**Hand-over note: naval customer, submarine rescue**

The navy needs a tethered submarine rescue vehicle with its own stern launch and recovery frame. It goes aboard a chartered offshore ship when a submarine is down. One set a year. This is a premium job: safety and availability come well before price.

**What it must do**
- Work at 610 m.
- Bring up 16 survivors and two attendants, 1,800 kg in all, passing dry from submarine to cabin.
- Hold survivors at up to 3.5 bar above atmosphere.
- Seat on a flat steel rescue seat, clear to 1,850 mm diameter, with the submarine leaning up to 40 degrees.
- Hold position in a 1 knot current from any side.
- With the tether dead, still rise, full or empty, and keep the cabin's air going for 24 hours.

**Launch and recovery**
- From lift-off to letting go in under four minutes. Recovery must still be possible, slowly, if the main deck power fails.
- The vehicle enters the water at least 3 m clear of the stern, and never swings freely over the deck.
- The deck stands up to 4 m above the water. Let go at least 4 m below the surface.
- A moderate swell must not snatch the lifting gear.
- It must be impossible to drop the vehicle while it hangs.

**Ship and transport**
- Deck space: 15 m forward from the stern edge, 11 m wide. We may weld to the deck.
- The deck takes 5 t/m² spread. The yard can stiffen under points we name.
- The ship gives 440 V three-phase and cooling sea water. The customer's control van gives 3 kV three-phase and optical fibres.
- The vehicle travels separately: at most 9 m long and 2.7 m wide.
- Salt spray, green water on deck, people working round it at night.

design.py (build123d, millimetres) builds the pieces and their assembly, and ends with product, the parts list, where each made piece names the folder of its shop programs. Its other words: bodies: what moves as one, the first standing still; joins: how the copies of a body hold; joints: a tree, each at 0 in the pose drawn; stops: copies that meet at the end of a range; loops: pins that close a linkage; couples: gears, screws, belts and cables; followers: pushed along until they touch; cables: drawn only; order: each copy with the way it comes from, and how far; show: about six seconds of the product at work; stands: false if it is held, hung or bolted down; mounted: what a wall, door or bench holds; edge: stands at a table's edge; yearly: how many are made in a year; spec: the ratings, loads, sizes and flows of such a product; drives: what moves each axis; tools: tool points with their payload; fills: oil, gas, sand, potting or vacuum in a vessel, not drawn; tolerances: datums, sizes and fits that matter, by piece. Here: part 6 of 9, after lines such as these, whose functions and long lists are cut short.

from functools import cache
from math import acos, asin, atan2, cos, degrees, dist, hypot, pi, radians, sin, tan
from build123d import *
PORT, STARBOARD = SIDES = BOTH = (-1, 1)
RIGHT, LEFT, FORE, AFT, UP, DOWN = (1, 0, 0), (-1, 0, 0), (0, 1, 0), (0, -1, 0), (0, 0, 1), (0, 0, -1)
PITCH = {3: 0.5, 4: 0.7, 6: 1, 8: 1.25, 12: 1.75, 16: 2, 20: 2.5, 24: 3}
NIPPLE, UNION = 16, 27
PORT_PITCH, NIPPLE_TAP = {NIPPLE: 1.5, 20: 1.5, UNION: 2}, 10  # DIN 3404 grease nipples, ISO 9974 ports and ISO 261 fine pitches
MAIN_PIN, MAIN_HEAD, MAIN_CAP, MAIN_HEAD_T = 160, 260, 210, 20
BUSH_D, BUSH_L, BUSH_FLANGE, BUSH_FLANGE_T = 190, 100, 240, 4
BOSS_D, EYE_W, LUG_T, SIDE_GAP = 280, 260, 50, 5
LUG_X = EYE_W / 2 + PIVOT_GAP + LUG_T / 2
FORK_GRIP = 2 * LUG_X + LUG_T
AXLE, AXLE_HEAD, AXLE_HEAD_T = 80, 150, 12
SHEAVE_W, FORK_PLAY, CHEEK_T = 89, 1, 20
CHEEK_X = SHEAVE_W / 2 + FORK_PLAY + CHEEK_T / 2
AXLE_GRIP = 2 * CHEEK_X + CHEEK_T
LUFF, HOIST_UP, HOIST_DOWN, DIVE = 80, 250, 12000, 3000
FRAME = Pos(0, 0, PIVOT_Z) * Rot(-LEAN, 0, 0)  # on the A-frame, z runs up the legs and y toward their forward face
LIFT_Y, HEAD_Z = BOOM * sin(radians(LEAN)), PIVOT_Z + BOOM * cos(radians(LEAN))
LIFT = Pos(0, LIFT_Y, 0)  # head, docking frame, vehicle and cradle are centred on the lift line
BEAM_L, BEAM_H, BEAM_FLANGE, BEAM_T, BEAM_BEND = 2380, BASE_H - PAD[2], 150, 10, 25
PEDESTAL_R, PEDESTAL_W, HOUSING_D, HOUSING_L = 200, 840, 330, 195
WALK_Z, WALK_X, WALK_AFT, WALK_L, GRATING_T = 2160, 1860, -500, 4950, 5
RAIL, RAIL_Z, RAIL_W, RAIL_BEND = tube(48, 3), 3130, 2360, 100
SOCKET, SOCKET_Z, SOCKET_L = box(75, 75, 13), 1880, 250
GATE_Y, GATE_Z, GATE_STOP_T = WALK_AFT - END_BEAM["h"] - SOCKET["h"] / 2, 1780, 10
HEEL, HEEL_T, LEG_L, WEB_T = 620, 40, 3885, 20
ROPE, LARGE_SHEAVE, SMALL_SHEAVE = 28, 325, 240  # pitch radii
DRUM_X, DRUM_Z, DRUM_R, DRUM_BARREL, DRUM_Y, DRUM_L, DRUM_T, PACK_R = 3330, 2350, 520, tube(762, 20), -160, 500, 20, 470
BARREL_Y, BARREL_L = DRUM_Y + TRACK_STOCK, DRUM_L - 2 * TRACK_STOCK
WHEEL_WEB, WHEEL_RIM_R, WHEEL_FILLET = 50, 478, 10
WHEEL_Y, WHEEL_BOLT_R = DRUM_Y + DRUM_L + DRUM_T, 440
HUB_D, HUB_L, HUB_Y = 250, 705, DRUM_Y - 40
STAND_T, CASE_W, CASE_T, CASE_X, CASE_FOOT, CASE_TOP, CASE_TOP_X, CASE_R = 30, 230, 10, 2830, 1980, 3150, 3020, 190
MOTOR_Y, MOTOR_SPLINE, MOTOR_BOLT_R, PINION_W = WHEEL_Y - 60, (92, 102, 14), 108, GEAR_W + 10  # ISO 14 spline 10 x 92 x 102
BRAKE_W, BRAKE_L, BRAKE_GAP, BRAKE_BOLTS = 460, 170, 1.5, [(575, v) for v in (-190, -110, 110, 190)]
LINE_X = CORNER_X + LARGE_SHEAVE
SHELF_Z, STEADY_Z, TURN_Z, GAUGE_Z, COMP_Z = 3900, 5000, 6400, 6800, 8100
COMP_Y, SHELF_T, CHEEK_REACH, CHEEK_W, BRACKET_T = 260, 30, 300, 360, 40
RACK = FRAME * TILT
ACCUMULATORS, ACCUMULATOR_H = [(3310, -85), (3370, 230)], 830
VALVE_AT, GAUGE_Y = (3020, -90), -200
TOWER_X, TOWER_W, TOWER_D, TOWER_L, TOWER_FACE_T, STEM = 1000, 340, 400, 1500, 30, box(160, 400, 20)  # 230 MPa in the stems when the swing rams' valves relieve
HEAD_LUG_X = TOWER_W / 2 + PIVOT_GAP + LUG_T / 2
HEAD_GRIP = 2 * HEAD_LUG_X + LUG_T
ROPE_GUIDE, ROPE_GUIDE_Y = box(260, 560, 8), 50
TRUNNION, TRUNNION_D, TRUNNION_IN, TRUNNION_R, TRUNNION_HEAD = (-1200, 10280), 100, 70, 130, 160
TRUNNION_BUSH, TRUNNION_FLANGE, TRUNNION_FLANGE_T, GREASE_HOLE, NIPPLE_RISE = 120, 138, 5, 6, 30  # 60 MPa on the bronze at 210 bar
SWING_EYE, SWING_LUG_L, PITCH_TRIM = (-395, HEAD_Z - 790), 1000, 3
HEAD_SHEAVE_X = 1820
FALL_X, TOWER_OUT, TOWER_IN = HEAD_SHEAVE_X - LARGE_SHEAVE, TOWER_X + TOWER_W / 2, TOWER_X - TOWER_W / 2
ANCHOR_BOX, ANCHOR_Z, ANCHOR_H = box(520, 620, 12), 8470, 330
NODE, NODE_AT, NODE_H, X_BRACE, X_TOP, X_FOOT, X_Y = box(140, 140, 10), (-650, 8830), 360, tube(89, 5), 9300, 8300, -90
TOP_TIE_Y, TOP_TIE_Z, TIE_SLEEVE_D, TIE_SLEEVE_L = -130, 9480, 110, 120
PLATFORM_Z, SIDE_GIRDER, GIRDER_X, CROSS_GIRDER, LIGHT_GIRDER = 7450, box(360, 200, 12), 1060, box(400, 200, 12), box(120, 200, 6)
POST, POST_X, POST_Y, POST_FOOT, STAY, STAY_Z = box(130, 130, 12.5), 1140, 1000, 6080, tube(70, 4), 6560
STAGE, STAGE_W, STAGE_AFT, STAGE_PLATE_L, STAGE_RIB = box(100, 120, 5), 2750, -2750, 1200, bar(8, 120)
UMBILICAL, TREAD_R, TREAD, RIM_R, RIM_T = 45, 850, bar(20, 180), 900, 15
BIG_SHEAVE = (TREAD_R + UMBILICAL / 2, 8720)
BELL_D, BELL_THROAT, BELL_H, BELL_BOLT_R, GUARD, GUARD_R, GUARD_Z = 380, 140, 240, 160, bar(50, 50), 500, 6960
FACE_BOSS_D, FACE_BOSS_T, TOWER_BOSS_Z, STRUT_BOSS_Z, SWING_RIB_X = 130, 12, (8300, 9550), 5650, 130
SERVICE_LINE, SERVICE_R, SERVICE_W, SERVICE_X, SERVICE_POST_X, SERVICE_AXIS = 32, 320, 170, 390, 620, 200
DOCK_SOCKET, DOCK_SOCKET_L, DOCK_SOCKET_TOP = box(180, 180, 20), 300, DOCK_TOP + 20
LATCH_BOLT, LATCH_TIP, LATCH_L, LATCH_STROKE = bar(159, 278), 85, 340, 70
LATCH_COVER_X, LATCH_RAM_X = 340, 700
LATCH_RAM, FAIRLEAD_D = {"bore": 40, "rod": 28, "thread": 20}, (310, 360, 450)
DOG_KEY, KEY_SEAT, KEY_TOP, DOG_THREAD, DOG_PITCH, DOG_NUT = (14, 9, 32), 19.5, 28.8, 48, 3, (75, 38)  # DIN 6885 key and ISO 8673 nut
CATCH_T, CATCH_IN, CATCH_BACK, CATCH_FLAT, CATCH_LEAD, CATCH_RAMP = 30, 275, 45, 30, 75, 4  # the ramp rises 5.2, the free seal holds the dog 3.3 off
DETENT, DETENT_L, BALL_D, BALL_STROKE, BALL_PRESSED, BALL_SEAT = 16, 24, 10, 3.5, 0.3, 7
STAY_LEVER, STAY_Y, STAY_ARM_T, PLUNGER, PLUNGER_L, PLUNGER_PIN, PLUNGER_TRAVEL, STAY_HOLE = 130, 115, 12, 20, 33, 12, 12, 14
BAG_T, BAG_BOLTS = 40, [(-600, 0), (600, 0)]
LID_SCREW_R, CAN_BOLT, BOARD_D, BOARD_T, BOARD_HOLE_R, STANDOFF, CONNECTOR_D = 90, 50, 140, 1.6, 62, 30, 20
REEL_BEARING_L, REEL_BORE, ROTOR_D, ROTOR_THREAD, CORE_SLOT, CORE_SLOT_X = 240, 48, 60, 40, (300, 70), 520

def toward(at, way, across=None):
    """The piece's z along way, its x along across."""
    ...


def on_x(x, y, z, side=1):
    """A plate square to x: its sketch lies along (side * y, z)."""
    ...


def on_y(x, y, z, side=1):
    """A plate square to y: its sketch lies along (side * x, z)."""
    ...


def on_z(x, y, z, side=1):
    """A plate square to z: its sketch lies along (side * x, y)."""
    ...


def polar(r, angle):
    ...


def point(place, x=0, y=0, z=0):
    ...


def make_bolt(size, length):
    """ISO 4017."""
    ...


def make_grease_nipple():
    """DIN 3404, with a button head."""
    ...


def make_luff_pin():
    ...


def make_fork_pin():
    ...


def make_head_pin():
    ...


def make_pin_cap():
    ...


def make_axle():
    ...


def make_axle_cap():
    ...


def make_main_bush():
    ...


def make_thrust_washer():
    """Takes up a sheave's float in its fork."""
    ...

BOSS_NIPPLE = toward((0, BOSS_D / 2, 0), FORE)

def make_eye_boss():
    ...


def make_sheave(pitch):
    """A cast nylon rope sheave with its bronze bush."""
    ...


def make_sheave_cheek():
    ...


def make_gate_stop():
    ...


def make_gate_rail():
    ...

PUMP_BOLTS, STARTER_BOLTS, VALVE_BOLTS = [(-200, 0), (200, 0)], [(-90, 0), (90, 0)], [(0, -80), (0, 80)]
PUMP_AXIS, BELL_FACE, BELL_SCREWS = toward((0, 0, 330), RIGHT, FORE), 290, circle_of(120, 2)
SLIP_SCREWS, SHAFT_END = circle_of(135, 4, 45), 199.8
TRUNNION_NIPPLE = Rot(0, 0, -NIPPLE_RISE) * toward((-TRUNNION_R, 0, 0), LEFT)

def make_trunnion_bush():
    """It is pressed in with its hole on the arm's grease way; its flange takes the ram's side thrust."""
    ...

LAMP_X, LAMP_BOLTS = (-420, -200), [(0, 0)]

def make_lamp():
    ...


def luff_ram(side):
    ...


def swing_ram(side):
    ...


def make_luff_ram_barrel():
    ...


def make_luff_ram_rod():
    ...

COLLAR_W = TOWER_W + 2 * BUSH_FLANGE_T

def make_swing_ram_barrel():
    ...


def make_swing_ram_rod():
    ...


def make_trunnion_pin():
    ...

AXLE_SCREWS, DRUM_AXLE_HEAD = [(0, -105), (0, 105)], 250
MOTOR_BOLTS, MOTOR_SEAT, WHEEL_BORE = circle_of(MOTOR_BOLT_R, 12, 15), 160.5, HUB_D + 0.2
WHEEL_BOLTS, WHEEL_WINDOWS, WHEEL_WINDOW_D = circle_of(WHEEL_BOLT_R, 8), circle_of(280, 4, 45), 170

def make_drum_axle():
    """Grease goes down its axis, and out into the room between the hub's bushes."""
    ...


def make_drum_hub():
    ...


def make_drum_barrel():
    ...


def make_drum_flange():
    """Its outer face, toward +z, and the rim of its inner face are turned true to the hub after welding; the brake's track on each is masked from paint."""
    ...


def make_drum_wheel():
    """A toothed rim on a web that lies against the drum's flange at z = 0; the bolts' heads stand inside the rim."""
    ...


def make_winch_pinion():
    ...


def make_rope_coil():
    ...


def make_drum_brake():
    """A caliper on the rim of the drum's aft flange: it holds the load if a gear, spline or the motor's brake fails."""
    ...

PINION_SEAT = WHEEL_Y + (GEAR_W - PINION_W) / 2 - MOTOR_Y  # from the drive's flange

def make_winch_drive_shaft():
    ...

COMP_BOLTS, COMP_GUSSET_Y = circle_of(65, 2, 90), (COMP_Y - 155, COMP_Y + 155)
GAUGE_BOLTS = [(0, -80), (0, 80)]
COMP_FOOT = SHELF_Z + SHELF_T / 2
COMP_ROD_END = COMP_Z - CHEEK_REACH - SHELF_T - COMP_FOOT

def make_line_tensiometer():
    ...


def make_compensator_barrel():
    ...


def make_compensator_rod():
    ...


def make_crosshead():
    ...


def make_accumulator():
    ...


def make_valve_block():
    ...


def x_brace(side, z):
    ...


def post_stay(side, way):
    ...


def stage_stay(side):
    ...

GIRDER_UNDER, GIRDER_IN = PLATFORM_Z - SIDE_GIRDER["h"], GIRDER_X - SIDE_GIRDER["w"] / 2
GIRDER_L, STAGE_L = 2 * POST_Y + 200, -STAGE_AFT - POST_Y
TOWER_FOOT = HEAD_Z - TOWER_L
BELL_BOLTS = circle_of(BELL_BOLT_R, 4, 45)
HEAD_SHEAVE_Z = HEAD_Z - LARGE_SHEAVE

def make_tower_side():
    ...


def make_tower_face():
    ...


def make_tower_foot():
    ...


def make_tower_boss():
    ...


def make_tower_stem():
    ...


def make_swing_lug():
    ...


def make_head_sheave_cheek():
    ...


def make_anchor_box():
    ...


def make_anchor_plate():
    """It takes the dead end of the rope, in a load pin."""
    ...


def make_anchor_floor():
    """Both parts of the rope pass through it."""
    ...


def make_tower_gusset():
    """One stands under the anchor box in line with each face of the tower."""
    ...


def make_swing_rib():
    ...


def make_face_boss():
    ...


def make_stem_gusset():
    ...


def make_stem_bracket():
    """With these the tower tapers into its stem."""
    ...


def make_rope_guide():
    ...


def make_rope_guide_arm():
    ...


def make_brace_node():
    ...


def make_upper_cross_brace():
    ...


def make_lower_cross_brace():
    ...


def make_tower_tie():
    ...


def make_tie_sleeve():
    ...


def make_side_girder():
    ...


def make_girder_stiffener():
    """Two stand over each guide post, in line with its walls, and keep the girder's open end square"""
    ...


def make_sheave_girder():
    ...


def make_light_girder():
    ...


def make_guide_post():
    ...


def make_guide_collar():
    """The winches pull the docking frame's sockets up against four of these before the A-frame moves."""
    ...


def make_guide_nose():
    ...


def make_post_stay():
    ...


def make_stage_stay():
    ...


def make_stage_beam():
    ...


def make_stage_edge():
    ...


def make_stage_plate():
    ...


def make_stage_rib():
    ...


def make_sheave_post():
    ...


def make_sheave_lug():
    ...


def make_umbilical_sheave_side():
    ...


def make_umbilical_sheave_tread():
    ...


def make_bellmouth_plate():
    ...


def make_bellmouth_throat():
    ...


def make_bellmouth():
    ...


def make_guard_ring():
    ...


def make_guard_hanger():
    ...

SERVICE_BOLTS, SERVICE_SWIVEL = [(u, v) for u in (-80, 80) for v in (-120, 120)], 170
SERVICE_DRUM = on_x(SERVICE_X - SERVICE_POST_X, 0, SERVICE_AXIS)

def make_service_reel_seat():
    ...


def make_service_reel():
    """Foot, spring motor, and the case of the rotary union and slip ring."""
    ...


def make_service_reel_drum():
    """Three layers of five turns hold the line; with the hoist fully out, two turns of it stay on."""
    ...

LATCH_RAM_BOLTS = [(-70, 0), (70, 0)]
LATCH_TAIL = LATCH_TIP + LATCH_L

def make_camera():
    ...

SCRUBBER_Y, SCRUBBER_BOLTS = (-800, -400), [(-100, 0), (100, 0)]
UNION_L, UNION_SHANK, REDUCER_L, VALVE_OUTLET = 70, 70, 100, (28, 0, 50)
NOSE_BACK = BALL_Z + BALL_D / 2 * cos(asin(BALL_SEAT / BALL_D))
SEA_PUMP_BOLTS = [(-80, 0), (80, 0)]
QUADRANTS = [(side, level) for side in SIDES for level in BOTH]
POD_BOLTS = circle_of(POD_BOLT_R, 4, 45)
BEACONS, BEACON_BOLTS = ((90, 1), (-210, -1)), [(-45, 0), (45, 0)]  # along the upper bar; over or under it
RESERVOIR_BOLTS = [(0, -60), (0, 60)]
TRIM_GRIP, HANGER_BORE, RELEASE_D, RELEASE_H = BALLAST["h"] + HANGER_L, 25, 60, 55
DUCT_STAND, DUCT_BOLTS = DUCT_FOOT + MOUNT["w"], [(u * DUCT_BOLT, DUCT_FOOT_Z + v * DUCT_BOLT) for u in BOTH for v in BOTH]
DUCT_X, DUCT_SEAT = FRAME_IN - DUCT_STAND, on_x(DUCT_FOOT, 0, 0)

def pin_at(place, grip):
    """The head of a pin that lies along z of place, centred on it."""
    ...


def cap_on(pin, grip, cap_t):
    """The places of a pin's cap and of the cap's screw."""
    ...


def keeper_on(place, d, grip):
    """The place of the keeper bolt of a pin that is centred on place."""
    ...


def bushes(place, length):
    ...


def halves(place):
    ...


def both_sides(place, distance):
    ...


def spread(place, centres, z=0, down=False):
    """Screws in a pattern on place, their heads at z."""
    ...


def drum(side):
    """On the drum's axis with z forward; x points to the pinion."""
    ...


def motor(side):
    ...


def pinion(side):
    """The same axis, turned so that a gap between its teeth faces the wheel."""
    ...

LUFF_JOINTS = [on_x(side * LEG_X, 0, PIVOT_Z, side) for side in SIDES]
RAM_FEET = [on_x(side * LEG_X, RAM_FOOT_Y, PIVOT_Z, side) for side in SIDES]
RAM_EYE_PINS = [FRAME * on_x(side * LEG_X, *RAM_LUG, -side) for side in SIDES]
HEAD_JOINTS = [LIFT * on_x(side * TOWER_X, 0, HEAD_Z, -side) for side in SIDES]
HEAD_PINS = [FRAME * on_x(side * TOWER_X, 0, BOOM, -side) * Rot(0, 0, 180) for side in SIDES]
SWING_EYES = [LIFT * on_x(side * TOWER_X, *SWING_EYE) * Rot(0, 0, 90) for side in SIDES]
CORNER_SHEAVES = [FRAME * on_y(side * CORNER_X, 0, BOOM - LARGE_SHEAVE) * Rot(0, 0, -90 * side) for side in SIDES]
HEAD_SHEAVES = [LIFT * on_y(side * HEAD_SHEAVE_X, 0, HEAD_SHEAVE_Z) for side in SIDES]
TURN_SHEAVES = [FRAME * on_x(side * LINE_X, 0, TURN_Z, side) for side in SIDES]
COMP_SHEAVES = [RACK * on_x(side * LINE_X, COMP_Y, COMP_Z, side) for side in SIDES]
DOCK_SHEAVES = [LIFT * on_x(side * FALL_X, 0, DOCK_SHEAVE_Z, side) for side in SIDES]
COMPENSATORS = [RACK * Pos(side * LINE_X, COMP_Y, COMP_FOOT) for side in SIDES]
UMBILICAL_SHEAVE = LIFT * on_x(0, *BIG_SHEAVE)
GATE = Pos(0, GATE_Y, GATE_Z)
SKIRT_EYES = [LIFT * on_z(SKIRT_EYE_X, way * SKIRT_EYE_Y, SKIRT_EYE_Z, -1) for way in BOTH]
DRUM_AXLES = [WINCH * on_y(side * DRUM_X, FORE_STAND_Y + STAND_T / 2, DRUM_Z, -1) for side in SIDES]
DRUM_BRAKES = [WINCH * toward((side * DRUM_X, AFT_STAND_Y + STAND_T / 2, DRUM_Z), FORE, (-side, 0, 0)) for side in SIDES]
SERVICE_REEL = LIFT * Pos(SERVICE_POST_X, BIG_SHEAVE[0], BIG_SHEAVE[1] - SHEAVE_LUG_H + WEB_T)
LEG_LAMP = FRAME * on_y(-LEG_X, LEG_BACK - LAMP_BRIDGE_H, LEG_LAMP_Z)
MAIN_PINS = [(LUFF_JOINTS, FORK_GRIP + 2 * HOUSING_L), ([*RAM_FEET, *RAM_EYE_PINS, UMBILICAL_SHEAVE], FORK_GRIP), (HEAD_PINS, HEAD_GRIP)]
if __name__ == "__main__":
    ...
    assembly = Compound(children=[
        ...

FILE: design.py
        *[pinion(side) * make_winch_drive_shaft() for side in SIDES],  # Winch drive shaft
        *[p * make_bolt(16, 60) for side in SIDES for p in spread(motor(side), MOTOR_BOLTS, STAND_T)],  # Winch drive bolt
        *[place * make_drum_brake() for place in DRUM_BRAKES],  # Drum brake
        *[p * make_bolt(20, 70) for place in DRUM_BRAKES for p in spread(place, BRAKE_BOLTS, -STAND_T, True)],  # Drum brake bolt
        *[drum(side) * Pos(0, 0, HUB_Y + HUB_L / 2) * make_drum_hub() for side in SIDES],  # Drum hub
        *[p * make_drum_flange() for side in SIDES for p in reversed(bushes(drum(side) * Pos(0, 0, DRUM_Y + DRUM_L / 2), DRUM_L + DRUM_T))],  # Drum flange
        *[drum(side) * Pos(0, 0, BARREL_Y) * make_drum_barrel() for side in SIDES],  # Drum barrel
        *[drum(side) * Pos(0, 0, WHEEL_Y) * make_drum_wheel() for side in SIDES],  # Drum wheel
        *[p * make_bolt(20, 70) for side in SIDES for p in spread(drum(side), WHEEL_BOLTS, WHEEL_Y + WHEEL_WEB)],  # Wheel bolt
        *[p * make_main_bush() for side in SIDES for p in bushes(drum(side) * Pos(0, 0, HUB_Y + HUB_L / 2), HUB_L)],  # Main bush
        *[drum(side) * Pos(0, 0, BARREL_Y) * make_rope_coil() for side in SIDES],  # Rope coil
        *[place * make_drum_axle() for place in DRUM_AXLES],  # Drum axle
        *[place * Pos(0, 0, MAIN_HEAD_T) * make_grease_nipple() for place in DRUM_AXLES],  # Grease nipple
        *[p * make_bolt(16, 45) for place in DRUM_AXLES for p in spread(place, AXLE_SCREWS, MAIN_HEAD_T)],  # Drum axle bolt
        *[pinion(side) * Pos(0, 0, PINION_SEAT + PINION_W / 2) * make_winch_pinion() for side in SIDES],  # Winch pinion
        *[pinion(side) * Pos(0, 0, PINION_SEAT + PINION_W) * make_axle_cap() for side in SIDES],  # Axle cap
        *[pinion(side) * Pos(0, 0, PINION_SEAT + PINION_W + AXLE_HEAD_T) * make_bolt(16, 40) for side in SIDES],  # Axle bolt
        *[place * make_compensator_barrel() for place in COMPENSATORS],  # Compensator barrel
        *[place * make_compensator_rod() for place in COMPENSATORS],  # Compensator rod
        *[p * make_bolt(16, 60) for place in COMPENSATORS for p in spread(place, COMP_BOLTS, -SHELF_T, True)],  # Compensator bolt

        *[RACK * on_z(side * VALVE_AT[0], VALVE_AT[1], SHELF_Z - SHELF_T / 2, -1) * make_valve_block() for side in SIDES],  # Winch valve block
        *[p * make_bolt(16, 60) for side in SIDES for p in spread(RACK * Pos(side * VALVE_AT[0], VALVE_AT[1], 0), VALVE_BOLTS, COMP_FOOT)],  # Compensator bolt
        *[RACK * Pos(side * x, y, COMP_FOOT) * make_accumulator() for side in SIDES for x, y in ACCUMULATORS],  # Accumulator
        *[RACK * on_z(side * x, y, COMP_FOOT - SHELF_T, -1) * make_bolt(24, 70) for side in SIDES for x, y in ACCUMULATORS],  # Accumulator bolt
        *[place * Pos(0, 0, COMP_ROD_END + SHELF_T / 2) * make_crosshead() for place in COMPENSATORS],  # Crosshead
        *[p * make_sheave_cheek() for place in COMP_SHEAVES for p in both_sides(place, CHEEK_X)],  # Sheave cheek
        *[place * Pos(0, 0, COMP_ROD_END + SHELF_T) * make_bolt(24, 80) for place in COMPENSATORS],  # Crosshead bolt
        *[place * make_sheave(SMALL_SHEAVE) for place in COMP_SHEAVES],  # Small sheave
        *[place * make_sheave(SMALL_SHEAVE) for place in TURN_SHEAVES],  # Small sheave
        *[place * make_sheave(LARGE_SHEAVE) for place in CORNER_SHEAVES],  # Large sheave
        *[pin_at(place, AXLE_GRIP) * make_axle() for place in COMP_SHEAVES],  # Axle
        *[cap_on(pin_at(place, AXLE_GRIP), AXLE_GRIP, AXLE_HEAD_T)[0] * make_axle_cap() for place in COMP_SHEAVES],  # Axle cap
        *[cap_on(pin_at(place, AXLE_GRIP), AXLE_GRIP, AXLE_HEAD_T)[1] * make_bolt(16, 40) for place in COMP_SHEAVES],  # Axle bolt
        *[pin_at(place, AXLE_GRIP) * make_axle() for place in (*TURN_SHEAVES, *CORNER_SHEAVES)],  # Axle
        *[cap_on(pin_at(place, AXLE_GRIP), AXLE_GRIP, AXLE_HEAD_T)[0] * make_axle_cap() for place in (*TURN_SHEAVES, *CORNER_SHEAVES)],  # Axle cap
        *[cap_on(pin_at(place, AXLE_GRIP), AXLE_GRIP, AXLE_HEAD_T)[1] * make_bolt(16, 40) for place in (*TURN_SHEAVES, *CORNER_SHEAVES)],  # Axle bolt
        *[FRAME * Pos(side * LINE_X, GAUGE_Y, GAUGE_Z) * make_line_tensiometer() for side in SIDES],  # Line tensiometer
        *[p * make_bolt(12, 45) for side in SIDES for p in spread(FRAME * Pos(side * LINE_X, GAUGE_Y, GAUGE_Z), GAUGE_BOLTS, -WEB_T, True)],  # Tensiometer bolt
        *[pin_at(joint, FORK_GRIP + 2 * HOUSING_L) * make_luff_pin() for joint in LUFF_JOINTS],  # Luff pin
        *[cap_on(pin_at(joint, FORK_GRIP + 2 * HOUSING_L), FORK_GRIP + 2 * HOUSING_L, MAIN_HEAD_T)[0] * make_pin_cap() for joint in LUFF_JOINTS],  # Pin cap
        *[cap_on(pin_at(joint, FORK_GRIP + 2 * HOUSING_L), FORK_GRIP + 2 * HOUSING_L, MAIN_HEAD_T)[1] * make_bolt(24, 60) for joint in LUFF_JOINTS],  # Pin bolt
        *[luff_ram(side) * make_luff_ram_barrel() for side in SIDES],  # Luff ram barrel
        *[luff_ram(side) * make_luff_ram_rod() for side in SIDES],  # Luff ram rod
        *[pin_at(joint, FORK_GRIP) * make_fork_pin() for joint in RAM_FEET],  # Fork pin
        *[cap_on(pin_at(joint, FORK_GRIP), FORK_GRIP, MAIN_HEAD_T)[0] * make_pin_cap() for joint in RAM_FEET],  # Pin cap
        *[cap_on(pin_at(joint, FORK_GRIP), FORK_GRIP, MAIN_HEAD_T)[1] * make_bolt(24, 60) for joint in RAM_FEET],  # Pin bolt
        *[pin_at(joint, FORK_GRIP) * make_fork_pin() for joint in RAM_EYE_PINS],  # Fork pin
        *[cap_on(pin_at(joint, FORK_GRIP), FORK_GRIP, MAIN_HEAD_T)[0] * make_pin_cap() for joint in RAM_EYE_PINS],  # Pin cap
        *[cap_on(pin_at(joint, FORK_GRIP), FORK_GRIP, MAIN_HEAD_T)[1] * make_bolt(24, 60) for joint in RAM_EYE_PINS],  # Pin bolt
        *[LIFT * toward((side * GIRDER_X, -GIRDER_L / 2, PLATFORM_Z - SIDE_GIRDER["h"] / 2), FORE, RIGHT) * make_side_girder() for side in SIDES],  # Side girder
        *[LIFT * on_y(side * GIRDER_X, way * (POST_Y + wall * (POST["h"] - POST["wall"]) / 2), PLATFORM_Z - SIDE_GIRDER["h"] / 2) * make_girder_stiffener() for side, way in QUADRANTS for wall in BOTH],  # Girder stiffener
        LIFT * toward((-GIRDER_IN, BIG_SHEAVE[0], PLATFORM_Z - CROSS_GIRDER["h"] / 2), RIGHT, FORE) * make_sheave_girder(),  # Sheave girder
        *[LIFT * toward((-GIRDER_IN, y, PLATFORM_Z - LIGHT_GIRDER["h"] / 2), RIGHT, FORE) * make_light_girder() for y in (-POST_Y, -300, 300)],  # Light girder
        *[LIFT * Pos(side * TOWER_X, 0, PLATFORM_Z) * make_tower_stem() for side in SIDES],  # Tower stem
        *[LIFT * on_x(side * TOWER_X, way * STEM["h"] / 2, PLATFORM_Z, way) * make_stem_gusset() for side, way in QUADRANTS],  # Stem gusset
        *[LIFT * toward((side * (GIRDER_X + SIDE_GIRDER["w"] / 2), ROPE_GUIDE_Y, PLATFORM_Z - SIDE_GIRDER["h"] / 2), (side, 0, 0), FORE) * make_rope_guide_arm() for side in SIDES],  # Rope guide arm
        *[LIFT * Pos(side * FALL_X, ROPE_GUIDE_Y, GIRDER_UNDER) * make_rope_guide() for side in SIDES],  # Rope guide
        *[LIFT * Pos(side * TOWER_X, 0, TOWER_FOOT - WEB_T / 2) * make_tower_foot() for side in SIDES],  # Tower foot
        *[LIFT * on_y(side * TOWER_X + way * STEM["w"] / 2, face * (STEM["h"] / 2 - STEM["r"] - WEB_T / 2), TOWER_FOOT - WEB_T, way) * make_stem_bracket() for side, way in QUADRANTS for face in BOTH],  # Stem bracket
        *[p * make_tower_side() for joint in HEAD_JOINTS for p in both_sides(joint, (TOWER_W - WEB_T) / 2)],  # Tower side
        *[joint * make_tower_boss() for joint in HEAD_JOINTS],  # Tower boss
        *[LIFT * on_y(side * TOWER_X, way * (TOWER_D - TOWER_FACE_T) / 2, HEAD_Z - TOWER_L / 2) * make_tower_face() for side, way in QUADRANTS],  # Tower face
        *[p * make_swing_lug() for place in SWING_EYES for p in both_sides(place, CHEEK_X)],  # Swing lug
        *[LIFT * on_x(side * TOWER_X + way * SWING_RIB_X, -TOWER_D / 2, SWING_EYE[1], PORT) * make_swing_rib() for side, way in QUADRANTS],  # Swing rib
        *[LIFT * on_y(side * TOWER_X, -(TOWER_D + FACE_BOSS_T) / 2, z) * make_face_boss() for side in SIDES for z in TOWER_BOSS_Z],  # Face boss
        LIFT * Pos(0, NODE_AT[0], NODE_AT[1] - NODE_H / 2) * make_brace_node(),  # Brace node
        *[LIFT * x_brace(side, X_TOP)[0] * make_upper_cross_brace() for side in SIDES],  # Upper cross brace
        *[LIFT * x_brace(side, X_FOOT)[0] * make_lower_cross_brace() for side in SIDES],  # Lower cross brace
        LIFT * toward((-TOWER_IN, TOP_TIE_Y, TOP_TIE_Z), RIGHT) * make_tower_tie(),  # Tower tie
        LIFT * toward((-TIE_SLEEVE_L / 2, TOP_TIE_Y, TOP_TIE_Z), RIGHT) * make_tie_sleeve(),  # Tie sleeve
        *[LIFT * Pos(side * (TOWER_OUT + ANCHOR_BOX["w"] / 2), 0, ANCHOR_Z) * make_anchor_box() for side in SIDES],  # Anchor box
        *[LIFT * on_y(side * (TOWER_OUT + ANCHOR_BOX["w"] / 2), SMALL_SHEAVE, ANCHOR_Z + 120, side) * make_anchor_plate() for side in SIDES],  # Anchor plate
        *[LIFT * on_z(side * TOWER_OUT, 0, ANCHOR_Z - WEB_T / 2, side) * make_anchor_floor() for side in SIDES],  # Anchor floor
        *[LIFT * on_y(side * TOWER_OUT, way * (TOWER_D - TOWER_FACE_T) / 2, ANCHOR_Z - WEB_T, side) * make_tower_gusset() for side, way in QUADRANTS],  # Tower gusset
        *[LIFT * on_y(side * HEAD_SHEAVE_X, way * CHEEK_X, HEAD_SHEAVE_Z, side) * make_head_sheave_cheek() for side, way in QUADRANTS],  # Head sheave cheek
        *[LIFT * Pos(side * POST_X, way * POST_Y, POST_FOOT) * make_guide_post() for side, way in QUADRANTS],  # Guide post
        *[LIFT * Pos(side * POST_X, way * POST_Y, DOCK_SOCKET_TOP + HOIST_UP + WEB_T / 2) * make_guide_collar() for side, way in QUADRANTS],  # Guide collar
        *[LIFT * on_z(side * POST_X, way * POST_Y, POST_FOOT, -1) * make_guide_nose() for side, way in QUADRANTS],  # Guide nose
        *[LIFT * post_stay(side, way)[0] * make_post_stay() for side, way in QUADRANTS],  # Post stay
        *[LIFT * toward((x, STAGE_AFT + STAGE["w"], PLATFORM_Z + STAGE["h"] / 2), FORE, RIGHT) * make_stage_beam() for x in (-POST_X, 0, POST_X)],  # Stage beam
        LIFT * toward((-STAGE_W / 2, STAGE_AFT + STAGE["w"] / 2, PLATFORM_Z + STAGE["h"] / 2), RIGHT, FORE) * make_stage_edge(),  # Stage edge
        *[LIFT * toward((side * k * POST_X / 4, STAGE_AFT + STAGE["w"], PLATFORM_Z + STAGE["h"] / 2), FORE, RIGHT) * make_stage_rib() for side in SIDES for k in range(1, 4)],  # Stage rib
        LIFT * Pos(0, STAGE_AFT + 620, PLATFORM_Z + STAGE["h"] + GRATING_T / 2) * Rot(0, 0, 90) * make_stage_plate(),  # Stage plate
        *[LIFT * stage_stay(side)[0] * make_stage_stay() for side in SIDES],  # Stage stay
        *[LIFT * Pos(x, BIG_SHEAVE[0], PLATFORM_Z) * make_sheave_post() for x in (-LUG_X, LUG_X, SERVICE_POST_X)],  # Sheave post
        SERVICE_REEL * Pos(0, 0, -WEB_T / 2) * make_service_reel_seat(),  # Service reel seat
        SERVICE_REEL * make_service_reel(),  # Service reel
        SERVICE_REEL * SERVICE_DRUM * make_service_reel_drum(),  # Service reel drum
        *[p * make_bolt(16, 45) for p in spread(SERVICE_REEL, SERVICE_BOLTS, -WEB_T, True)],  # Service reel bolt
        *[p * make_sheave_lug() for p in both_sides(UMBILICAL_SHEAVE, LUG_X)],  # Sheave lug
        LIFT * Pos(0, 0, GIRDER_UNDER - WEB_T / 2) * make_bellmouth_plate(),  # Bellmouth plate
        *[LIFT * Pos(u, v, GUARD_Z + GUARD["h"] / 2) * make_guard_hanger() for u, v in [polar(GUARD_R - 5, a) for a in (30, 150, 210, 330)]],  # Guard hanger
        LIFT * Pos(0, 0, GUARD_Z) * make_guard_ring(),  # Guard ring
        LIFT * Pos(0, 0, GIRDER_UNDER - WEB_T) * make_bellmouth_throat(),  # Bellmouth throat
        LIFT * Pos(0, 0, GIRDER_UNDER - WEB_T) * make_bellmouth(),  # Bellmouth
        *[p * make_bolt(16, 180) for p in spread(LIFT, BELL_BOLTS, GIRDER_UNDER)],  # Bellmouth bolt
        *[p * make_main_bush() for joint in HEAD_JOINTS for p in bushes(joint, TOWER_W)],  # Main bush
        *[joint * BOSS_NIPPLE * make_grease_nipple() for joint in HEAD_JOINTS],  # Grease nipple
        UMBILICAL_SHEAVE * make_eye_boss(),  # Eye boss
        *[p * make_umbilical_sheave_side() for way in BOTH for p in halves(UMBILICAL_SHEAVE * Pos(0, 0, way * (TREAD["h"] + RIM_T) / 2) * Rot(0, 0, 30))],  # Umbilical sheave side
        *[UMBILICAL_SHEAVE * Rot(0, 0, 120 * k) * make_umbilical_sheave_tread() for k in range(3)],  # Umbilical sheave tread
        *[p * make_main_bush() for p in bushes(UMBILICAL_SHEAVE, EYE_W)],  # Main bush
        UMBILICAL_SHEAVE * BOSS_NIPPLE * make_grease_nipple(),  # Grease nipple
        *[p * make_thrust_washer() for p in bushes(UMBILICAL_SHEAVE, EYE_W + 2 * (BUSH_FLANGE_T + FORK_PLAY))],  # Thrust washer
        pin_at(UMBILICAL_SHEAVE, FORK_GRIP) * make_fork_pin(),  # Fork pin
        cap_on(pin_at(UMBILICAL_SHEAVE, FORK_GRIP), FORK_GRIP, MAIN_HEAD_T)[0] * make_pin_cap(),  # Pin cap
        cap_on(pin_at(UMBILICAL_SHEAVE, FORK_GRIP), FORK_GRIP, MAIN_HEAD_T)[1] * make_bolt(24, 60),  # Pin bolt
        *[place * make_sheave(LARGE_SHEAVE) for place in HEAD_SHEAVES],  # Large sheave
        *[pin_at(place, AXLE_GRIP) * make_axle() for place in HEAD_SHEAVES],  # Axle
        *[cap_on(pin_at(place, AXLE_GRIP), AXLE_GRIP, AXLE_HEAD_T)[0] * make_axle_cap() for place in HEAD_SHEAVES],  # Axle cap
        *[cap_on(pin_at(place, AXLE_GRIP), AXLE_GRIP, AXLE_HEAD_T)[1] * make_bolt(16, 40) for place in HEAD_SHEAVES],  # Axle bolt
        *[pin_at(joint, HEAD_GRIP) * make_head_pin() for joint in HEAD_PINS],  # Head pin
        *[cap_on(pin_at(joint, HEAD_GRIP), HEAD_GRIP, MAIN_HEAD_T)[0] * make_pin_cap() for joint in HEAD_PINS],  # Pin cap
        *[cap_on(pin_at(joint, HEAD_GRIP), HEAD_GRIP, MAIN_HEAD_T)[1] * make_bolt(24, 60) for joint in HEAD_PINS],  # Pin bolt
        *[FRAME * on_x(side * TOWER_X, *TRUNNION) * Rot(0, 0, -NIPPLE_RISE) * toward((0, 0, way * (HEAD_LUG_X - LUG_T / 2)), (0, 0, -way), RIGHT) * make_trunnion_bush() for side, way in QUADRANTS],  # Trunnion bush
        *[FRAME * on_x(side * TOWER_X + way * HEAD_LUG_X, *TRUNNION) * TRUNNION_NIPPLE * make_grease_nipple() for side, way in QUADRANTS],  # Grease nipple
        *[swing_ram(side) * make_swing_ram_barrel() for side in SIDES],  # Swing ram barrel
        *[swing_ram(side) * make_swing_ram_rod() for side in SIDES],  # Swing ram rod
        *[swing_ram(side) * toward((way * (HEAD_GRIP / 2 + FORK_PLAY), 0, 0), (way, 0, 0)) * make_trunnion_pin() for side, way in QUADRANTS],  # Trunnion pin
        *[swing_ram(side) * toward((way * (HEAD_GRIP / 2 + FORK_PLAY + AXLE_HEAD_T), 0, 0), (way, 0, 0)) * make_bolt(16, 160) for side, way in QUADRANTS],  # Trunnion bolt
        *[pin_at(place, AXLE_GRIP) * make_axle() for place in SWING_EYES],  # Axle
        *[cap_on(pin_at(place, AXLE_GRIP), AXLE_GRIP, AXLE_HEAD_T)[0] * make_axle_cap() for place in SWING_EYES],  # Axle cap
        *[cap_on(pin_at(place, AXLE_GRIP), AXLE_GRIP, AXLE_HEAD_T)[1] * make_bolt(16, 40) for place in SWING_EYES],  # Axle bolt
        *[keeper_on(place, MAIN_PIN, grip) * make_bolt(20, 50) for places, grip in MAIN_PINS for place in places],  # Pin keeper bolt
        *[keeper_on(place, AXLE, AXLE_GRIP) * make_bolt(12, 30) for place in (*DOCK_SHEAVES, *COMP_SHEAVES, *TURN_SHEAVES, *CORNER_SHEAVES, *HEAD_SHEAVES, *SWING_EYES)],  # Axle keeper bolt
        SKIRT_EYES[0] * Pos(0, 0, BEAM_T / 2) * make_camera(),  # Camera
        *[place * Pos(0, 0, BEAM_T / 2) * make_lamp() for place in (SKIRT_EYES[1], LEG_LAMP)],  # Lamp
        *[p * make_bolt(12, 30) for place in (*SKIRT_EYES, LEG_LAMP) for p in spread(place, LAMP_BOLTS, -BEAM_T / 2, True)],  # Lamp bolt
        GATE * make_gate_rail(),  # Gate rail
        *[Pos(way * RAIL_W / 2, GATE_Y, RAIL_Z - RAIL_BEND - GATE_STOP_T / 2) * make_gate_stop() for way in BOTH],  # Gate stop
        *[GATE * toward((way * RAIL_W / 2, -RAIL["d"] / 2 - 20, SOCKET_L / 2), AFT) * make_bolt(12, 20) for way in BOTH],  # Gate screw
    ])


# ======== What the pieces are


def named(text):
    """'Sill 1-2 4, Pin' stands for Sill-1, Sill-2, Sill-4 and Pin-1; '@leg 1' for that group."""
    copies = []
    for entry in map(str.strip, text.split(",")):
        name = entry.rstrip("0123456789- ")
        spans = [[int(n) for n in span.split("-")] for span in entry[len(name) :].split() or ["1"]]
        copies += [entry] if entry.startswith("@") else [f"{name}-{n}" for span in spans for n in range(span[0], span[-1] + 1)]
    return copies


def made(material, finish, names):
    return {name: {"folder": name.lower().replace(" ", "_"), "material": material, "finish": finish} for name in map(str.strip, names.split(","))}


def bought(name, finish, *threads, **kilograms):
    """A unit and its parts' weights; the threads are those of its first part."""
    parts = {part.replace("_", " "): {"bought": name, "finish": finish, "grams": round(1000 * kg)} for part, kg in kilograms.items()}
    next(iter(parts.values()))["threads"] = [thread for group in threads for thread in group]
    return parts


def standard(name, finish, names):
    return {piece: {"bought": name, "finish": finish} for piece in map(str.strip, names.split(","))}


def threads(size, depth, centres=((0, 0),), place=Pos(), male=False, pitch=None):
    return [{"male": male, "d": size, "pitch": pitch or PITCH[size], "from": point(place, u, v), "to": point(place, u, v, depth)} for u, v in centres]


STEEL, STAINLESS = "structural steel S355", "stainless steel 316"
HULL_STEEL = "wear steel 450 HB"
YELLOW, GREY, PALE, DARK, BLACK, OLIVE, PINK = (f"{colour} paint" for colour in ("#e3ad14", "#aeb3b3", "#d2d4d2", "#3f4547", "#17191b", "#6b6845", "#c4a9ad"))
BRIGHT, ZINC, RUBBER = "stainless steel", "zinc steel", "black rubber"

PIECES = {
    **made(STEEL, YELLOW, "Sill, Keel beam, Long tie, Short tie, Base beam, Beam end, Deck pad, Pedestal seat, Cradle post, Walkway post, Cradle brace, Bearer, "
           "Joist, Walkway brace, Edge beam, End beam, Walkway plate, Bridge plate, Chock, Chock cap, Rail socket, Gate socket, Side rail, "
           "Stair stringer, Stair tread, Stop plate, Pump skid, Pedestal foot, Pedestal cheek, Pedestal housing, Pedestal rib, Winch skid, "
           "Winch tie, Winch stand, Winch cheek, Level wind post, Level wind seat, Reel core, Reel flange, Reel hub, Dock sill, Dock post, "
           "Dock strut, Dock beam, Latch beam, Latch floor, Dock sheave bracket, Shelf gusset, Sheave cheek, Guide horn, Buffer pad, Camera mast, "
           "Latch cover, Leg shin, Leg diaphragm, Leg thigh, Splice flange, Heel plate, Heel cheek, Eye boss, Heel rib, Ram doubler, Ram lug, "
           "Ladder strip, Rung, Aft winch stand, Fore winch stand, Stand back, Stand rib, Stand rim, Motor bracket, Gear guard, "
           "Compensator shelf, Compensator steady, Turn bracket, Compensator gusset, Gauge bracket, Crossbeam, Crossbeam diaphragm, Knee face, "
           "Knee inner wall, Knee haunch, Knee outer wall, Knee top, Knee slope, Corner cheek, Head lug, Trunnion arm, Lamp deck, Beam rail, "
           "Lamp bracket, Drum hub, Drum flange, Drum barrel, Crosshead, Side girder, Sheave girder, Light girder, Tower stem, Stem gusset, "
           "Rope guide arm, Tower foot, Tower side, Tower boss, Tower face, Swing lug, Brace node, Upper cross brace, Lower cross brace, "
           "Tower tie, Tower gusset, Head sheave cheek, Guide post, Guide nose, Post stay, Stage beam, Stage edge, Stage plate, Stage stay, "
           "Sheave post, Sheave lug, Bellmouth plate, Guard hanger, Guard ring, Gate stop, Gate rail, End rail, Socket web, Well joist, Step side, "
           "Beam stiffener, Contactor shelf, Dock yoke, Horn clasp, Turn bracket tie, Lamp bridge, Padeye, Pipe cleat, Swing rib, Guide collar, "
           "Service reel seat, Short rail, Stem bracket, Stage rib, Crossbeam stiffener, Leg stiffener, Knee stiffener, Girder stiffener, Motor rib, "
           "Dock beam end"),
    **made(STEEL, PINK, "Stair rail, Stair knee rail, Stand face, Face boss, Tie sleeve"),
    **made("rubber EPDM", RUBBER, "Chock pad, Weight pad"),
    **made(HULL_STEEL, PALE, "Keel plate, Hull plate, Ring frame, Floor neck, Bow neck, Hatch seat"),
    **made(STEEL, PALE, "Cabin frame, Bench, Cabin bracket, Cabin floor, Trunk shelf, Hatch catch, "
           "Hatch lug, Hatch stop, Hatch ring, Hatch dome, Hatch knuckle, Hatch dog, Dog grip, Dog stop, Stay arm, Stay lug, Saddle, Strongback, Fitting doubler"),
    **made(STAINLESS, BRIGHT, "Penetrator, Union boss, Connector boss, Seal clamp, Hatch gland, Hatch spindle, Hatch handle, Hatch pin, Hatch pin cap, "
           "Lift fitting, Latch bolt, Axle cap, Drum axle, Pin cap, Weight hanger, Fairlead throat, Fairlead flare, Fairlead mouth"),
    **made(HULL_STEEL, OLIVE, "Trunk collar, Trunk plate, Trunk flange, Tall wedge shell, Short wedge shell, Crown flange, Upper wedge flange, Lower wedge flange, "
           "Mating flange, Mating land"),
    **made(STEEL, GREY, "Fitting collar, Float rail, Outrigger, Frame post, Bottom rail, Thruster mount, Canted mount, Frame eye, Side bar, Cross bar, "
           "Beacon bar, Frame sleeve, Pump hanger, Inner post, Inner bar, Guard loop, Float shelf, Accumulator rack"),
    **made(STEEL, BLACK, "Skid, Bumper, Ballast bar, Machinery deck, Electronics panel, Trim weight, Umbilical sheave side, Umbilical sheave tread"),
    **made("aluminium 6061-T6", "#9fa6a8 anodised aluminium", "Electronics lid, Electronics can"),
    **made("FR4", "green plastic", "Valve driver board"),
    **made("foam", "#c4a9ad plastic", "Side float"),
    **made("foam", "#8e9496 plastic", "Top float"),
    **made(STEEL, DARK, "Dock socket, Rope guide, Anchor box, Anchor plate, Anchor floor"),
    **made("stainless steel 420", BRIGHT, "Axle, Luff pin, Fork pin, Head pin, Trunnion pin"),
    **made("phosphor bronze", "bronze", "Main bush, Trunnion bush"),
    **made("alloy steel 42CrMo4", "blackened steel", "Drum wheel, Winch pinion"),
    **made("HDPE", "black plastic", "Bellmouth throat, Bellmouth"),
    **{name: {"folder": "bottom_rail", "material": STEEL, "finish": GREY} for name in ("Aft top rail", "Fore top rail")},
    "Thruster post": {"folder": "frame_post", "material": STEEL, "finish": GREY},
    "Camera bracket": {"folder": "lamp_bracket", "material": STEEL, "finish": GREY},
    "Cabin pad": {"folder": "stop_plate", "material": STEEL, "finish": PALE},
    **bought("hydraulic cylinder 360/200 x 3250, 210 bar, with spherical eyes, counterbalance valves and stroke transducer", YELLOW, Luff_ram_barrel=1750),
    **bought("hydraulic cylinder 360/200 x 3250, 210 bar, with spherical eyes, counterbalance valves and stroke transducer", "chrome", Luff_ram_rod=1500),
    **bought("trunnion hydraulic cylinder 200/100 x 1250, 210 bar, with 280 bar holding valves and stroke transducer", YELLOW, *[threads(16, -40, place=toward((side * (COLLAR_W / 2 - TRUNNION_IN), 0, 0), (side, 0, 0))) for side in SIDES], Swing_ram_barrel=370),
    **bought("trunnion hydraulic cylinder 200/100 x 1250, 210 bar, with 280 bar holding valves and stroke transducer", "chrome", Swing_ram_rod=150),
    **bought("gas-sprung hydraulic actuator 150/100 x 750, 210 bar, with a lock valve as its brake", YELLOW, threads(16, 40, COMP_BOLTS), Compensator_barrel=230),
    **bought("gas-sprung hydraulic actuator 150/100 x 750, 210 bar, with a lock valve as its brake", "chrome", threads(24, -60, place=Pos(0, 0, COMP_ROD_END)), Compensator_rod=135),
    **bought("block hydraulic cylinder 40/28 x 70, 210 bar, spring-closed, with two end switches", DARK, threads(16, -32, [(u, 0) for u, _ in LATCH_RAM_BOLTS], toward((-LATCH_BOLT["w"] / 2, 0, 0), LEFT, UP)), Latch_ram=38),
    **bought("block hydraulic cylinder 40/28 x 70, 210 bar, spring-closed, with two end switches", "chrome", threads(LATCH_RAM["thread"], -40, place=Pos(0, 0, LATCH_TAIL - LATCH_RAM_X), male=True), Latch_ram_rod=1.4),
    **bought("hydraulic piston motor 200 cc, 210 bar, with planetary reducer 1:36, spring-applied disc brake and encoder, 20 kNm", BLACK, threads(16, -35, MOTOR_BOLTS), Winch_drive=205),
    **bought("hydraulic piston motor 200 cc, 210 bar, with planetary reducer 1:36, spring-applied disc brake and encoder, 20 kNm", BRIGHT, threads(16, -40, place=Pos(0, 0, PINION_SEAT + PINION_W - 1)), Winch_drive_shaft=27),
    **bought("hydraulic piston motor 90 cc, 210 bar, with planetary reducer 1:80, spring-applied disc brake and encoder, 20 kNm", DARK, Reel_drive=330, Reel_drive_shaft=45),
    **bought("spring-applied caliper disc brake, hydraulic release, 110 kN at the rim, for a 20 disc", DARK, threads(20, 48, BRAKE_BOLTS), Drum_brake=85),
    **bought("flanged spherical roller bearing unit 140, with hollow splined stub shaft", DARK, threads(12, -26, SLIP_SCREWS, Pos(0, 0, REEL_BEARING_L)), Reel_bearing=150),
    **bought("flanged spherical roller bearing unit 140, with hollow splined stub shaft", BRIGHT, threads(ROTOR_D, -ROTOR_THREAD, place=Pos(0, 0, SHAFT_END), pitch=2), Reel_stub_shaft=38),
    **bought("electro-optical slip ring, 3 x 3 kV 40 A and two fibres", GREY, threads(ROTOR_D, -ROTOR_THREAD, place=Pos(0, 0, SHAFT_END - REEL_BEARING_L), male=True, pitch=2), Slip_ring_rotor=8, Slip_ring=55),
    **bought("vacuum contactor box, 3 kV 100 A, 24 V coil, with earth-fault trip and fibre junction", GREY, threads(16, 40, STARTER_BOLTS), Umbilical_contactor=45),
    **bought("spring-driven hose reel with rotary union and slip ring, 20 m of two twin hoses and a 24 V cable in one jacket, 210 bar", BLACK, threads(16, 32, SERVICE_BOLTS), Service_reel=60, Service_reel_drum=46),
    **bought("hydraulic manifold block with cross-port relief valves, 280 bar", YELLOW, Beam_manifold=32),

    **bought("screw-driven slide, 1150 stroke, 10 kN, with hydraulic motor, encoder and fairlead rollers", DARK, Level_wind_rail=150, Level_wind_carriage=45),
    **bought("fluid-supported rotary joint 1300/1624 for 65 bar and 11 MN, as a slew drive with hydraulic motor, holding valve and absolute encoder, 12 kNm", OLIVE, Upper_slew_drive=305, Upper_slew_ring=315),
    **bought("fluid-supported rotary joint 1340/1738 for 65 bar and 13 MN, as a slew drive with hydraulic motor, holding valve and absolute encoder, 12 kNm", OLIVE, Lower_slew_drive=440, Lower_slew_ring=385),
    **bought("hydraulic thruster 500, piston motor 63 cc, 210 bar, 4 kN, with Kort nozzle and propeller", BLACK, threads(12, -26, DUCT_BOLTS, DUCT_SEAT), Thruster=46),
    **bought("hydraulic thruster 500, piston motor 63 cc, 210 bar, 4 kN, with Kort nozzle and propeller", GREY, Propeller=9),
    **bought("three-phase motor, 440 V 30 kW, with bell housing", DARK, threads(16, 40, PUMP_BOLTS), Deck_motor=220),
    **bought("axial piston pump, 45 cc, 210 bar", "#b5362a paint", threads(16, 30, BELL_SCREWS), Deck_pump=60),
    **bought("starter and supply box, 440 V 63 A, with fuses, safety relay and 24 V 20 A supply", YELLOW, threads(16, 40, STARTER_BOLTS), Pump_starter=35),
    "Power pack": {
        "bought": "marine hydraulic power unit, 225 kW, 470 l/min at 230 bar: 1250 l oil tank, suction cocks, 10 micron return filter, 90 kW sea-water oil cooler, "
        "280 cc load-sensing piston pump, 440 V 1780 rpm motor, 400 A soft starter, level and temperature switch; IP56, on a weld-down drip-tray skid",
        "material": STEEL, "finish": YELLOW, "grams": 2750000,
    },
    **bought("proportional valve block, 24 V, 210 bar, 500 l/min, with a check valve at each pump's inlet and 250 bar relief valve", DARK, threads(16, 40, VALVE_BOLTS), Deck_manifold=90),
    **bought("proportional valve block, 24 V, 210 bar", DARK, threads(16, 40, VALVE_BOLTS), Winch_valve_block=90),
    **bought("oil-filled subsea valve pack, eight single-coil servo-solenoid valves with a shut fail-safe position, 24 V 1 A, 210 bar", BLACK, threads(16, 40, VALVE_BOLTS), Valve_pack=55),
    **bought("emergency stop button in enclosure, 24 V, IP66", "#c0281e plastic", Emergency_stop=0.4),
    **bought("stainless junction box 370 x 430 x 190, IP66, with terminals and glands", PALE, Junction_box=14),
    **bought("bladder accumulator 20 l, 330 bar", DARK, threads(24, 55), Accumulator=62),
    **bought("running line tensiometer for 28 rope, 200 kN, 24 V", PALE, threads(12, 30, GAUGE_BOLTS), Line_tensiometer=45),
    **bought("cast nylon rope sheave 700 for 28 rope, bronze bush 80", "black plastic", Large_sheave=27),
    **bought("cast nylon rope sheave 530 for 28 rope, bronze bush 80", "black plastic", Small_sheave=17, Dock_sheave=17),
    **bought("steel wire rope 28, 6 x 36, 90 m", DARK, Rope_coil=300),
    **bought("armoured electro-optical umbilical cable 45, 3 x 3 kV 40 A, 750 m", DARK, Umbilical_coil=2250),
    **bought("conical rubber buffer 160 x 130 with M16 stud", RUBBER, threads(16, 18, male=True), Dock_buffer=3),
    "Aft head": {"bought": "dished head 1900 x 30, 2:1 ellipsoidal, HY-100, with pole opening 200", "material": HULL_STEEL, "finish": DARK, "grams": 950e3},
    "Bow head": {"bought": "dished head 1900 x 30, 2:1 ellipsoidal, HY-100, with pole opening 711", "material": HULL_STEEL, "finish": PALE, "grams": 870e3},
    "Mating seal": {"bought": "fabric-reinforced lip seal 1680 with a flat foot, 65 bar", "material": "rubber EPDM", "finish": RUBBER, "grams": 6e3},
    **bought("umbilical termination for 45 cable, with potted socket, cartridge cable cutter 24 V and polyurethane bend stiffener", BLACK, Umbilical_termination=12),
    **bought("subsea separation bolt M24 x 265, with shape-memory actuator 24 V 10 A", BRIGHT, threads(24, -54, place=Pos(0, 0, 24 - TRIM_GRIP), male=True), Release_bolt=2),
    **bought("collapsible water ballast bag 400 l on a base board, with drain hose and cock", DARK, threads(12, 26, BAG_BOLTS), Water_bag=10),
    **bought("hex nut ISO 8673 M48 x 3, aluminium bronze", "bronze", threads(DOG_THREAD, DOG_NUT[1], pitch=DOG_PITCH), Dog_nut=0.9),
    **bought("parallel key DIN 6885 A 14 x 9 x 32, stainless", BRIGHT, Dog_key=0.03),
    **bought("subsea electric motor and piston pump unit, 3 kV 55 kW, 210 bar", BLACK, threads(16, 32, POD_BOLTS), Pump_unit=290),
    **bought("subsea compensating oil reservoir, 6 l, 0.7 bar over the sea, with relief valve and level indicator", BLACK, threads(16, 40, RESERVOIR_BOLTS), Oil_reservoir=14),
    **bought("oil-filled subsea transformer and rectifier, 3 kV to 24 V 60 A, with fuses, earth-fault trip, pump contactor and fibre multiplexer", GREY, threads(16, 32, POD_BOLTS), Transformer=170),
    **bought("subsea lead-acid battery pod, 24 V 200 Ah, with fuse", BLACK, threads(16, 32, POD_BOLTS), Battery_pod=190),
    **bought("seamless gas bottle 300 x 3640, 300 bar", PALE, Gas_bottle=330),
    **bought("slit polyurethane liner with band clamp 300 x 40", BRIGHT, Bottle_clamp=2),
    **bought("bronze thrust washer 161 x 240 x 5", "phosphor bronze", Thrust_washer=1.1),
    **bought("carbon dioxide scrubber with fan, 24 V 40 W", PALE, threads(12, 25, SCRUBBER_BOLTS), Scrubber=18),
    **bought("subsea LED floodlight, 24 V 60 W", PALE, threads(12, 30), Lamp=2.5),
    **bought("subsea video camera, 24 V 6 W", DARK, threads(12, 30), Camera=1.8),
    **bought("imaging sonar with depth and heading sensor, 24 V 20 W", PALE, threads(12, 26, BEACON_BOLTS), Sonar=8),
    **bought("wet-mateable bulkhead connector M20, keyed, with moulded harness plug", RUBBER, threads(20, -25, male=True), Connector=0.3),
    **bought("stainless bulkhead union M27 x 2 x 70, 400 bar, with sealing ring", BRIGHT, threads(UNION, -UNION_SHANK, male=True, pitch=PORT_PITCH[UNION]), Hull_union=0.65),
    **bought("sealed two-stage pressure reducer, 300 to 15 bar, oxygen-clean, with excess-flow valve, bulkhead shank M27 x 2 x 70 and sealing ring", BRIGHT, threads(UNION, -UNION_SHANK, male=True, pitch=PORT_PITCH[UNION]), Gas_reducer=1.4),
    **bought("stainless angle stop valve M27 x 2, 400 bar, oxygen-clean, with handwheel", BRIGHT, threads(UNION, 29, pitch=PORT_PITCH[UNION]), Hull_valve=0.7),
    **bought("hydraulic sea water pump, 60 l/min at 65 bar, with check valve and pilot-operated flood valve", BLACK, threads(16, 32, SEA_PUMP_BOLTS), Dewatering_pump=55),
    **bought("gas panel with regulators for oxygen and air, relief valve, gauges for skirt and sea, hand valves to vent and to flood the skirt, and guarded release switches", DARK, Gas_panel=9),
    **bought("marine hand winch, 3.5 kN, with load brake, rope and hook", ZINC, Hatch_winch=2.9),
    **bought("LED cabin lamp, 24 V 5 W, for 5 bar", PALE, Cabin_lamp=0.3),
    **bought("intercom station, 24 V 5 W, with sound-powered standby, for 5 bar", DARK, Intercom=0.7),
    **bought("hyperbaric atmosphere monitor for oxygen, carbon dioxide and pressure, 24 V 3 W, with alarm, for 5 bar", PALE, Atmosphere_monitor=0.6),
    **bought("inductive proximity switch M16 x 1.5, 24 V, range 3, for 100 bar", BRIGHT, threads(DETENT, NOSE_BACK - CATCH_T, male=True, pitch=PORT_PITCH[DETENT]), Hatch_switch=0.06),
    **bought("ball plunger M16 x 1.5 x 24, slot, stainless, 70 to 140 N", BRIGHT, threads(DETENT, -DETENT_L, male=True, pitch=PORT_PITCH[DETENT]), Detent=0.025, Detent_ball=0.004),
    **bought("index plunger M20x1.5, pin 12, travel 12, no rest position, stainless", BRIGHT, threads(PLUNGER, -PLUNGER_L, male=True, pitch=PORT_PITCH[PLUNGER]), Stay_plunger=0.066, Stay_pin=0.066),
    **bought("pack of bronze shim washers 60 x 90, 3 thick in leaves of 0.1 to 1", "bronze", Dog_shim=0.09),
    **bought("weld-on hull anode 4.5 kg, on a steel strap 400 x 30 x 4", ZINC, Anode=4.9),
    **bought("button-head grease nipple M16 x 1.5, DIN 3404", BRIGHT, threads(NIPPLE, -7, male=True, pitch=PORT_PITCH[NIPPLE]), Grease_nipple=0.025),
    **bought("large washer ISO 7093 for M16, 17 x 50 x 3, stainless", BRIGHT, Float_washer=0.04),
    **bought("hex standoff M3 x 30, male and female", "brass", threads(3, -6, male=True), threads(3, -8, place=Pos(0, 0, STANDOFF)), Standoff=0.005),
    **bought("hex bolt M16 x 370, stainless", BRIGHT, threads(16, -44, place=Pos(0, 0, -326), male=True), Top_float_bolt=0.6),
    "Spindle O-ring": {"bought": "O-ring 52 x 5", "material": "rubber NBR", "finish": RUBBER, "grams": 4},
    "Hatch seal": {"bought": "double lip face seal 676 x 13 x 12, 65 bar, seating force 0.5 N/mm", "material": "rubber EPDM", "finish": RUBBER, "grams": 230},
    "Lid O-ring": {"bought": "O-ring 152 x 5", "material": "rubber NBR", "finish": RUBBER, "grams": 12},
    **standard("ISO4032 M24", ZINC, "Splice nut"),
    **standard("ISO4032 M24", BRIGHT, "Release nut"),
    **standard("ISO4017 M12x20", ZINC, "Gate screw"),
    **standard("ISO4017 M12x25", BRIGHT, "Scrubber bolt, Hatch pin bolt, Camera bolt, Water bag bolt"),
    **standard("ISO4017 M12x30", BRIGHT, "Can bolt, Lamp bolt, Axle keeper bolt"),
    **standard("ISO4017 M12x35", BRIGHT, "Seal bolt"),
    **standard("ISO4017 M12x40", BRIGHT, "Thruster bolt"),
    **standard("ISO4017 M12x45", ZINC, "Tensiometer bolt"),
    **standard("ISO4017 M12x80", BRIGHT, "Sonar bolt"),
    **standard("ISO4017 M16x40", ZINC, "Level wind bolt"),
    **standard("ISO4017 M16x40", BRIGHT, "Pod bolt, Valve pack bolt, Reservoir bolt, Latch cover bolt, Axle bolt"),
    **standard("ISO4017 M16x45", ZINC, "Pump bolt, Service reel bolt"),
    **standard("ISO4017 M16x45", BRIGHT, "Drum axle bolt"),
    **standard("ISO4017 M16x180", ZINC, "Bellmouth bolt"),
    **standard("ISO4017 M16x60", ZINC, "Winch drive bolt, Compensator bolt"),
    **standard("ISO4017 M16x65", BRIGHT, "Latch ram bolt"),
    **standard("ISO4017 M16x160", BRIGHT, "Trunnion bolt"),
    **standard("ISO4017 M16x200", BRIGHT, "Side float bolt"),
    **standard("ISO4017 M20x50", BRIGHT, "Pin keeper bolt"),
    **standard("ISO4017 M20x70", ZINC, "Wheel bolt, Drum brake bolt"),
    **standard("ISO4017 M24x60", BRIGHT, "Pin bolt"),
    **standard("ISO4017 M24x70", ZINC, "Pedestal bolt, Accumulator bolt"),
    **standard("ISO4017 M24x80", ZINC, "Crosshead bolt"),
    **standard("ISO4017 M24x110", ZINC, "Splice bolt"),
    **standard("ISO4762 M3x8", BRIGHT, "Board screw"),
    **standard("ISO4762 M6x12", ZINC, "Stop screw"),
    **standard("ISO4762 M6x12", BRIGHT, "Pad screw"),
    **standard("ISO4762 M8x16", BRIGHT, "Cabin screw"),
    **standard("ISO4762 M8x40", BRIGHT, "Lid screw"),
    **standard("ISO4762 M12x25", ZINC, "Junction screw"),
    **standard("ISO4762 M12x40", BRIGHT, "Slip ring screw, Termination screw, Manifold screw"),
    **standard("ISO4762 M20x55", ZINC, "Reel screw"),
    **standard("ISO4762 M20x110", BRIGHT, "Outer slew screw"),
    **standard("ISO4762 M20x130", BRIGHT, "Inner slew screw"),
}


# ======== What moves as one; all else is the base

BODIES = {
    "base": "Sill",
    "reel": "Reel core 1-3, Reel flange 1-4, Reel hub 1-2, Umbilical coil, Reel drive shaft, Reel stub shaft, Slip ring rotor",
    "level wind": "Level wind carriage",
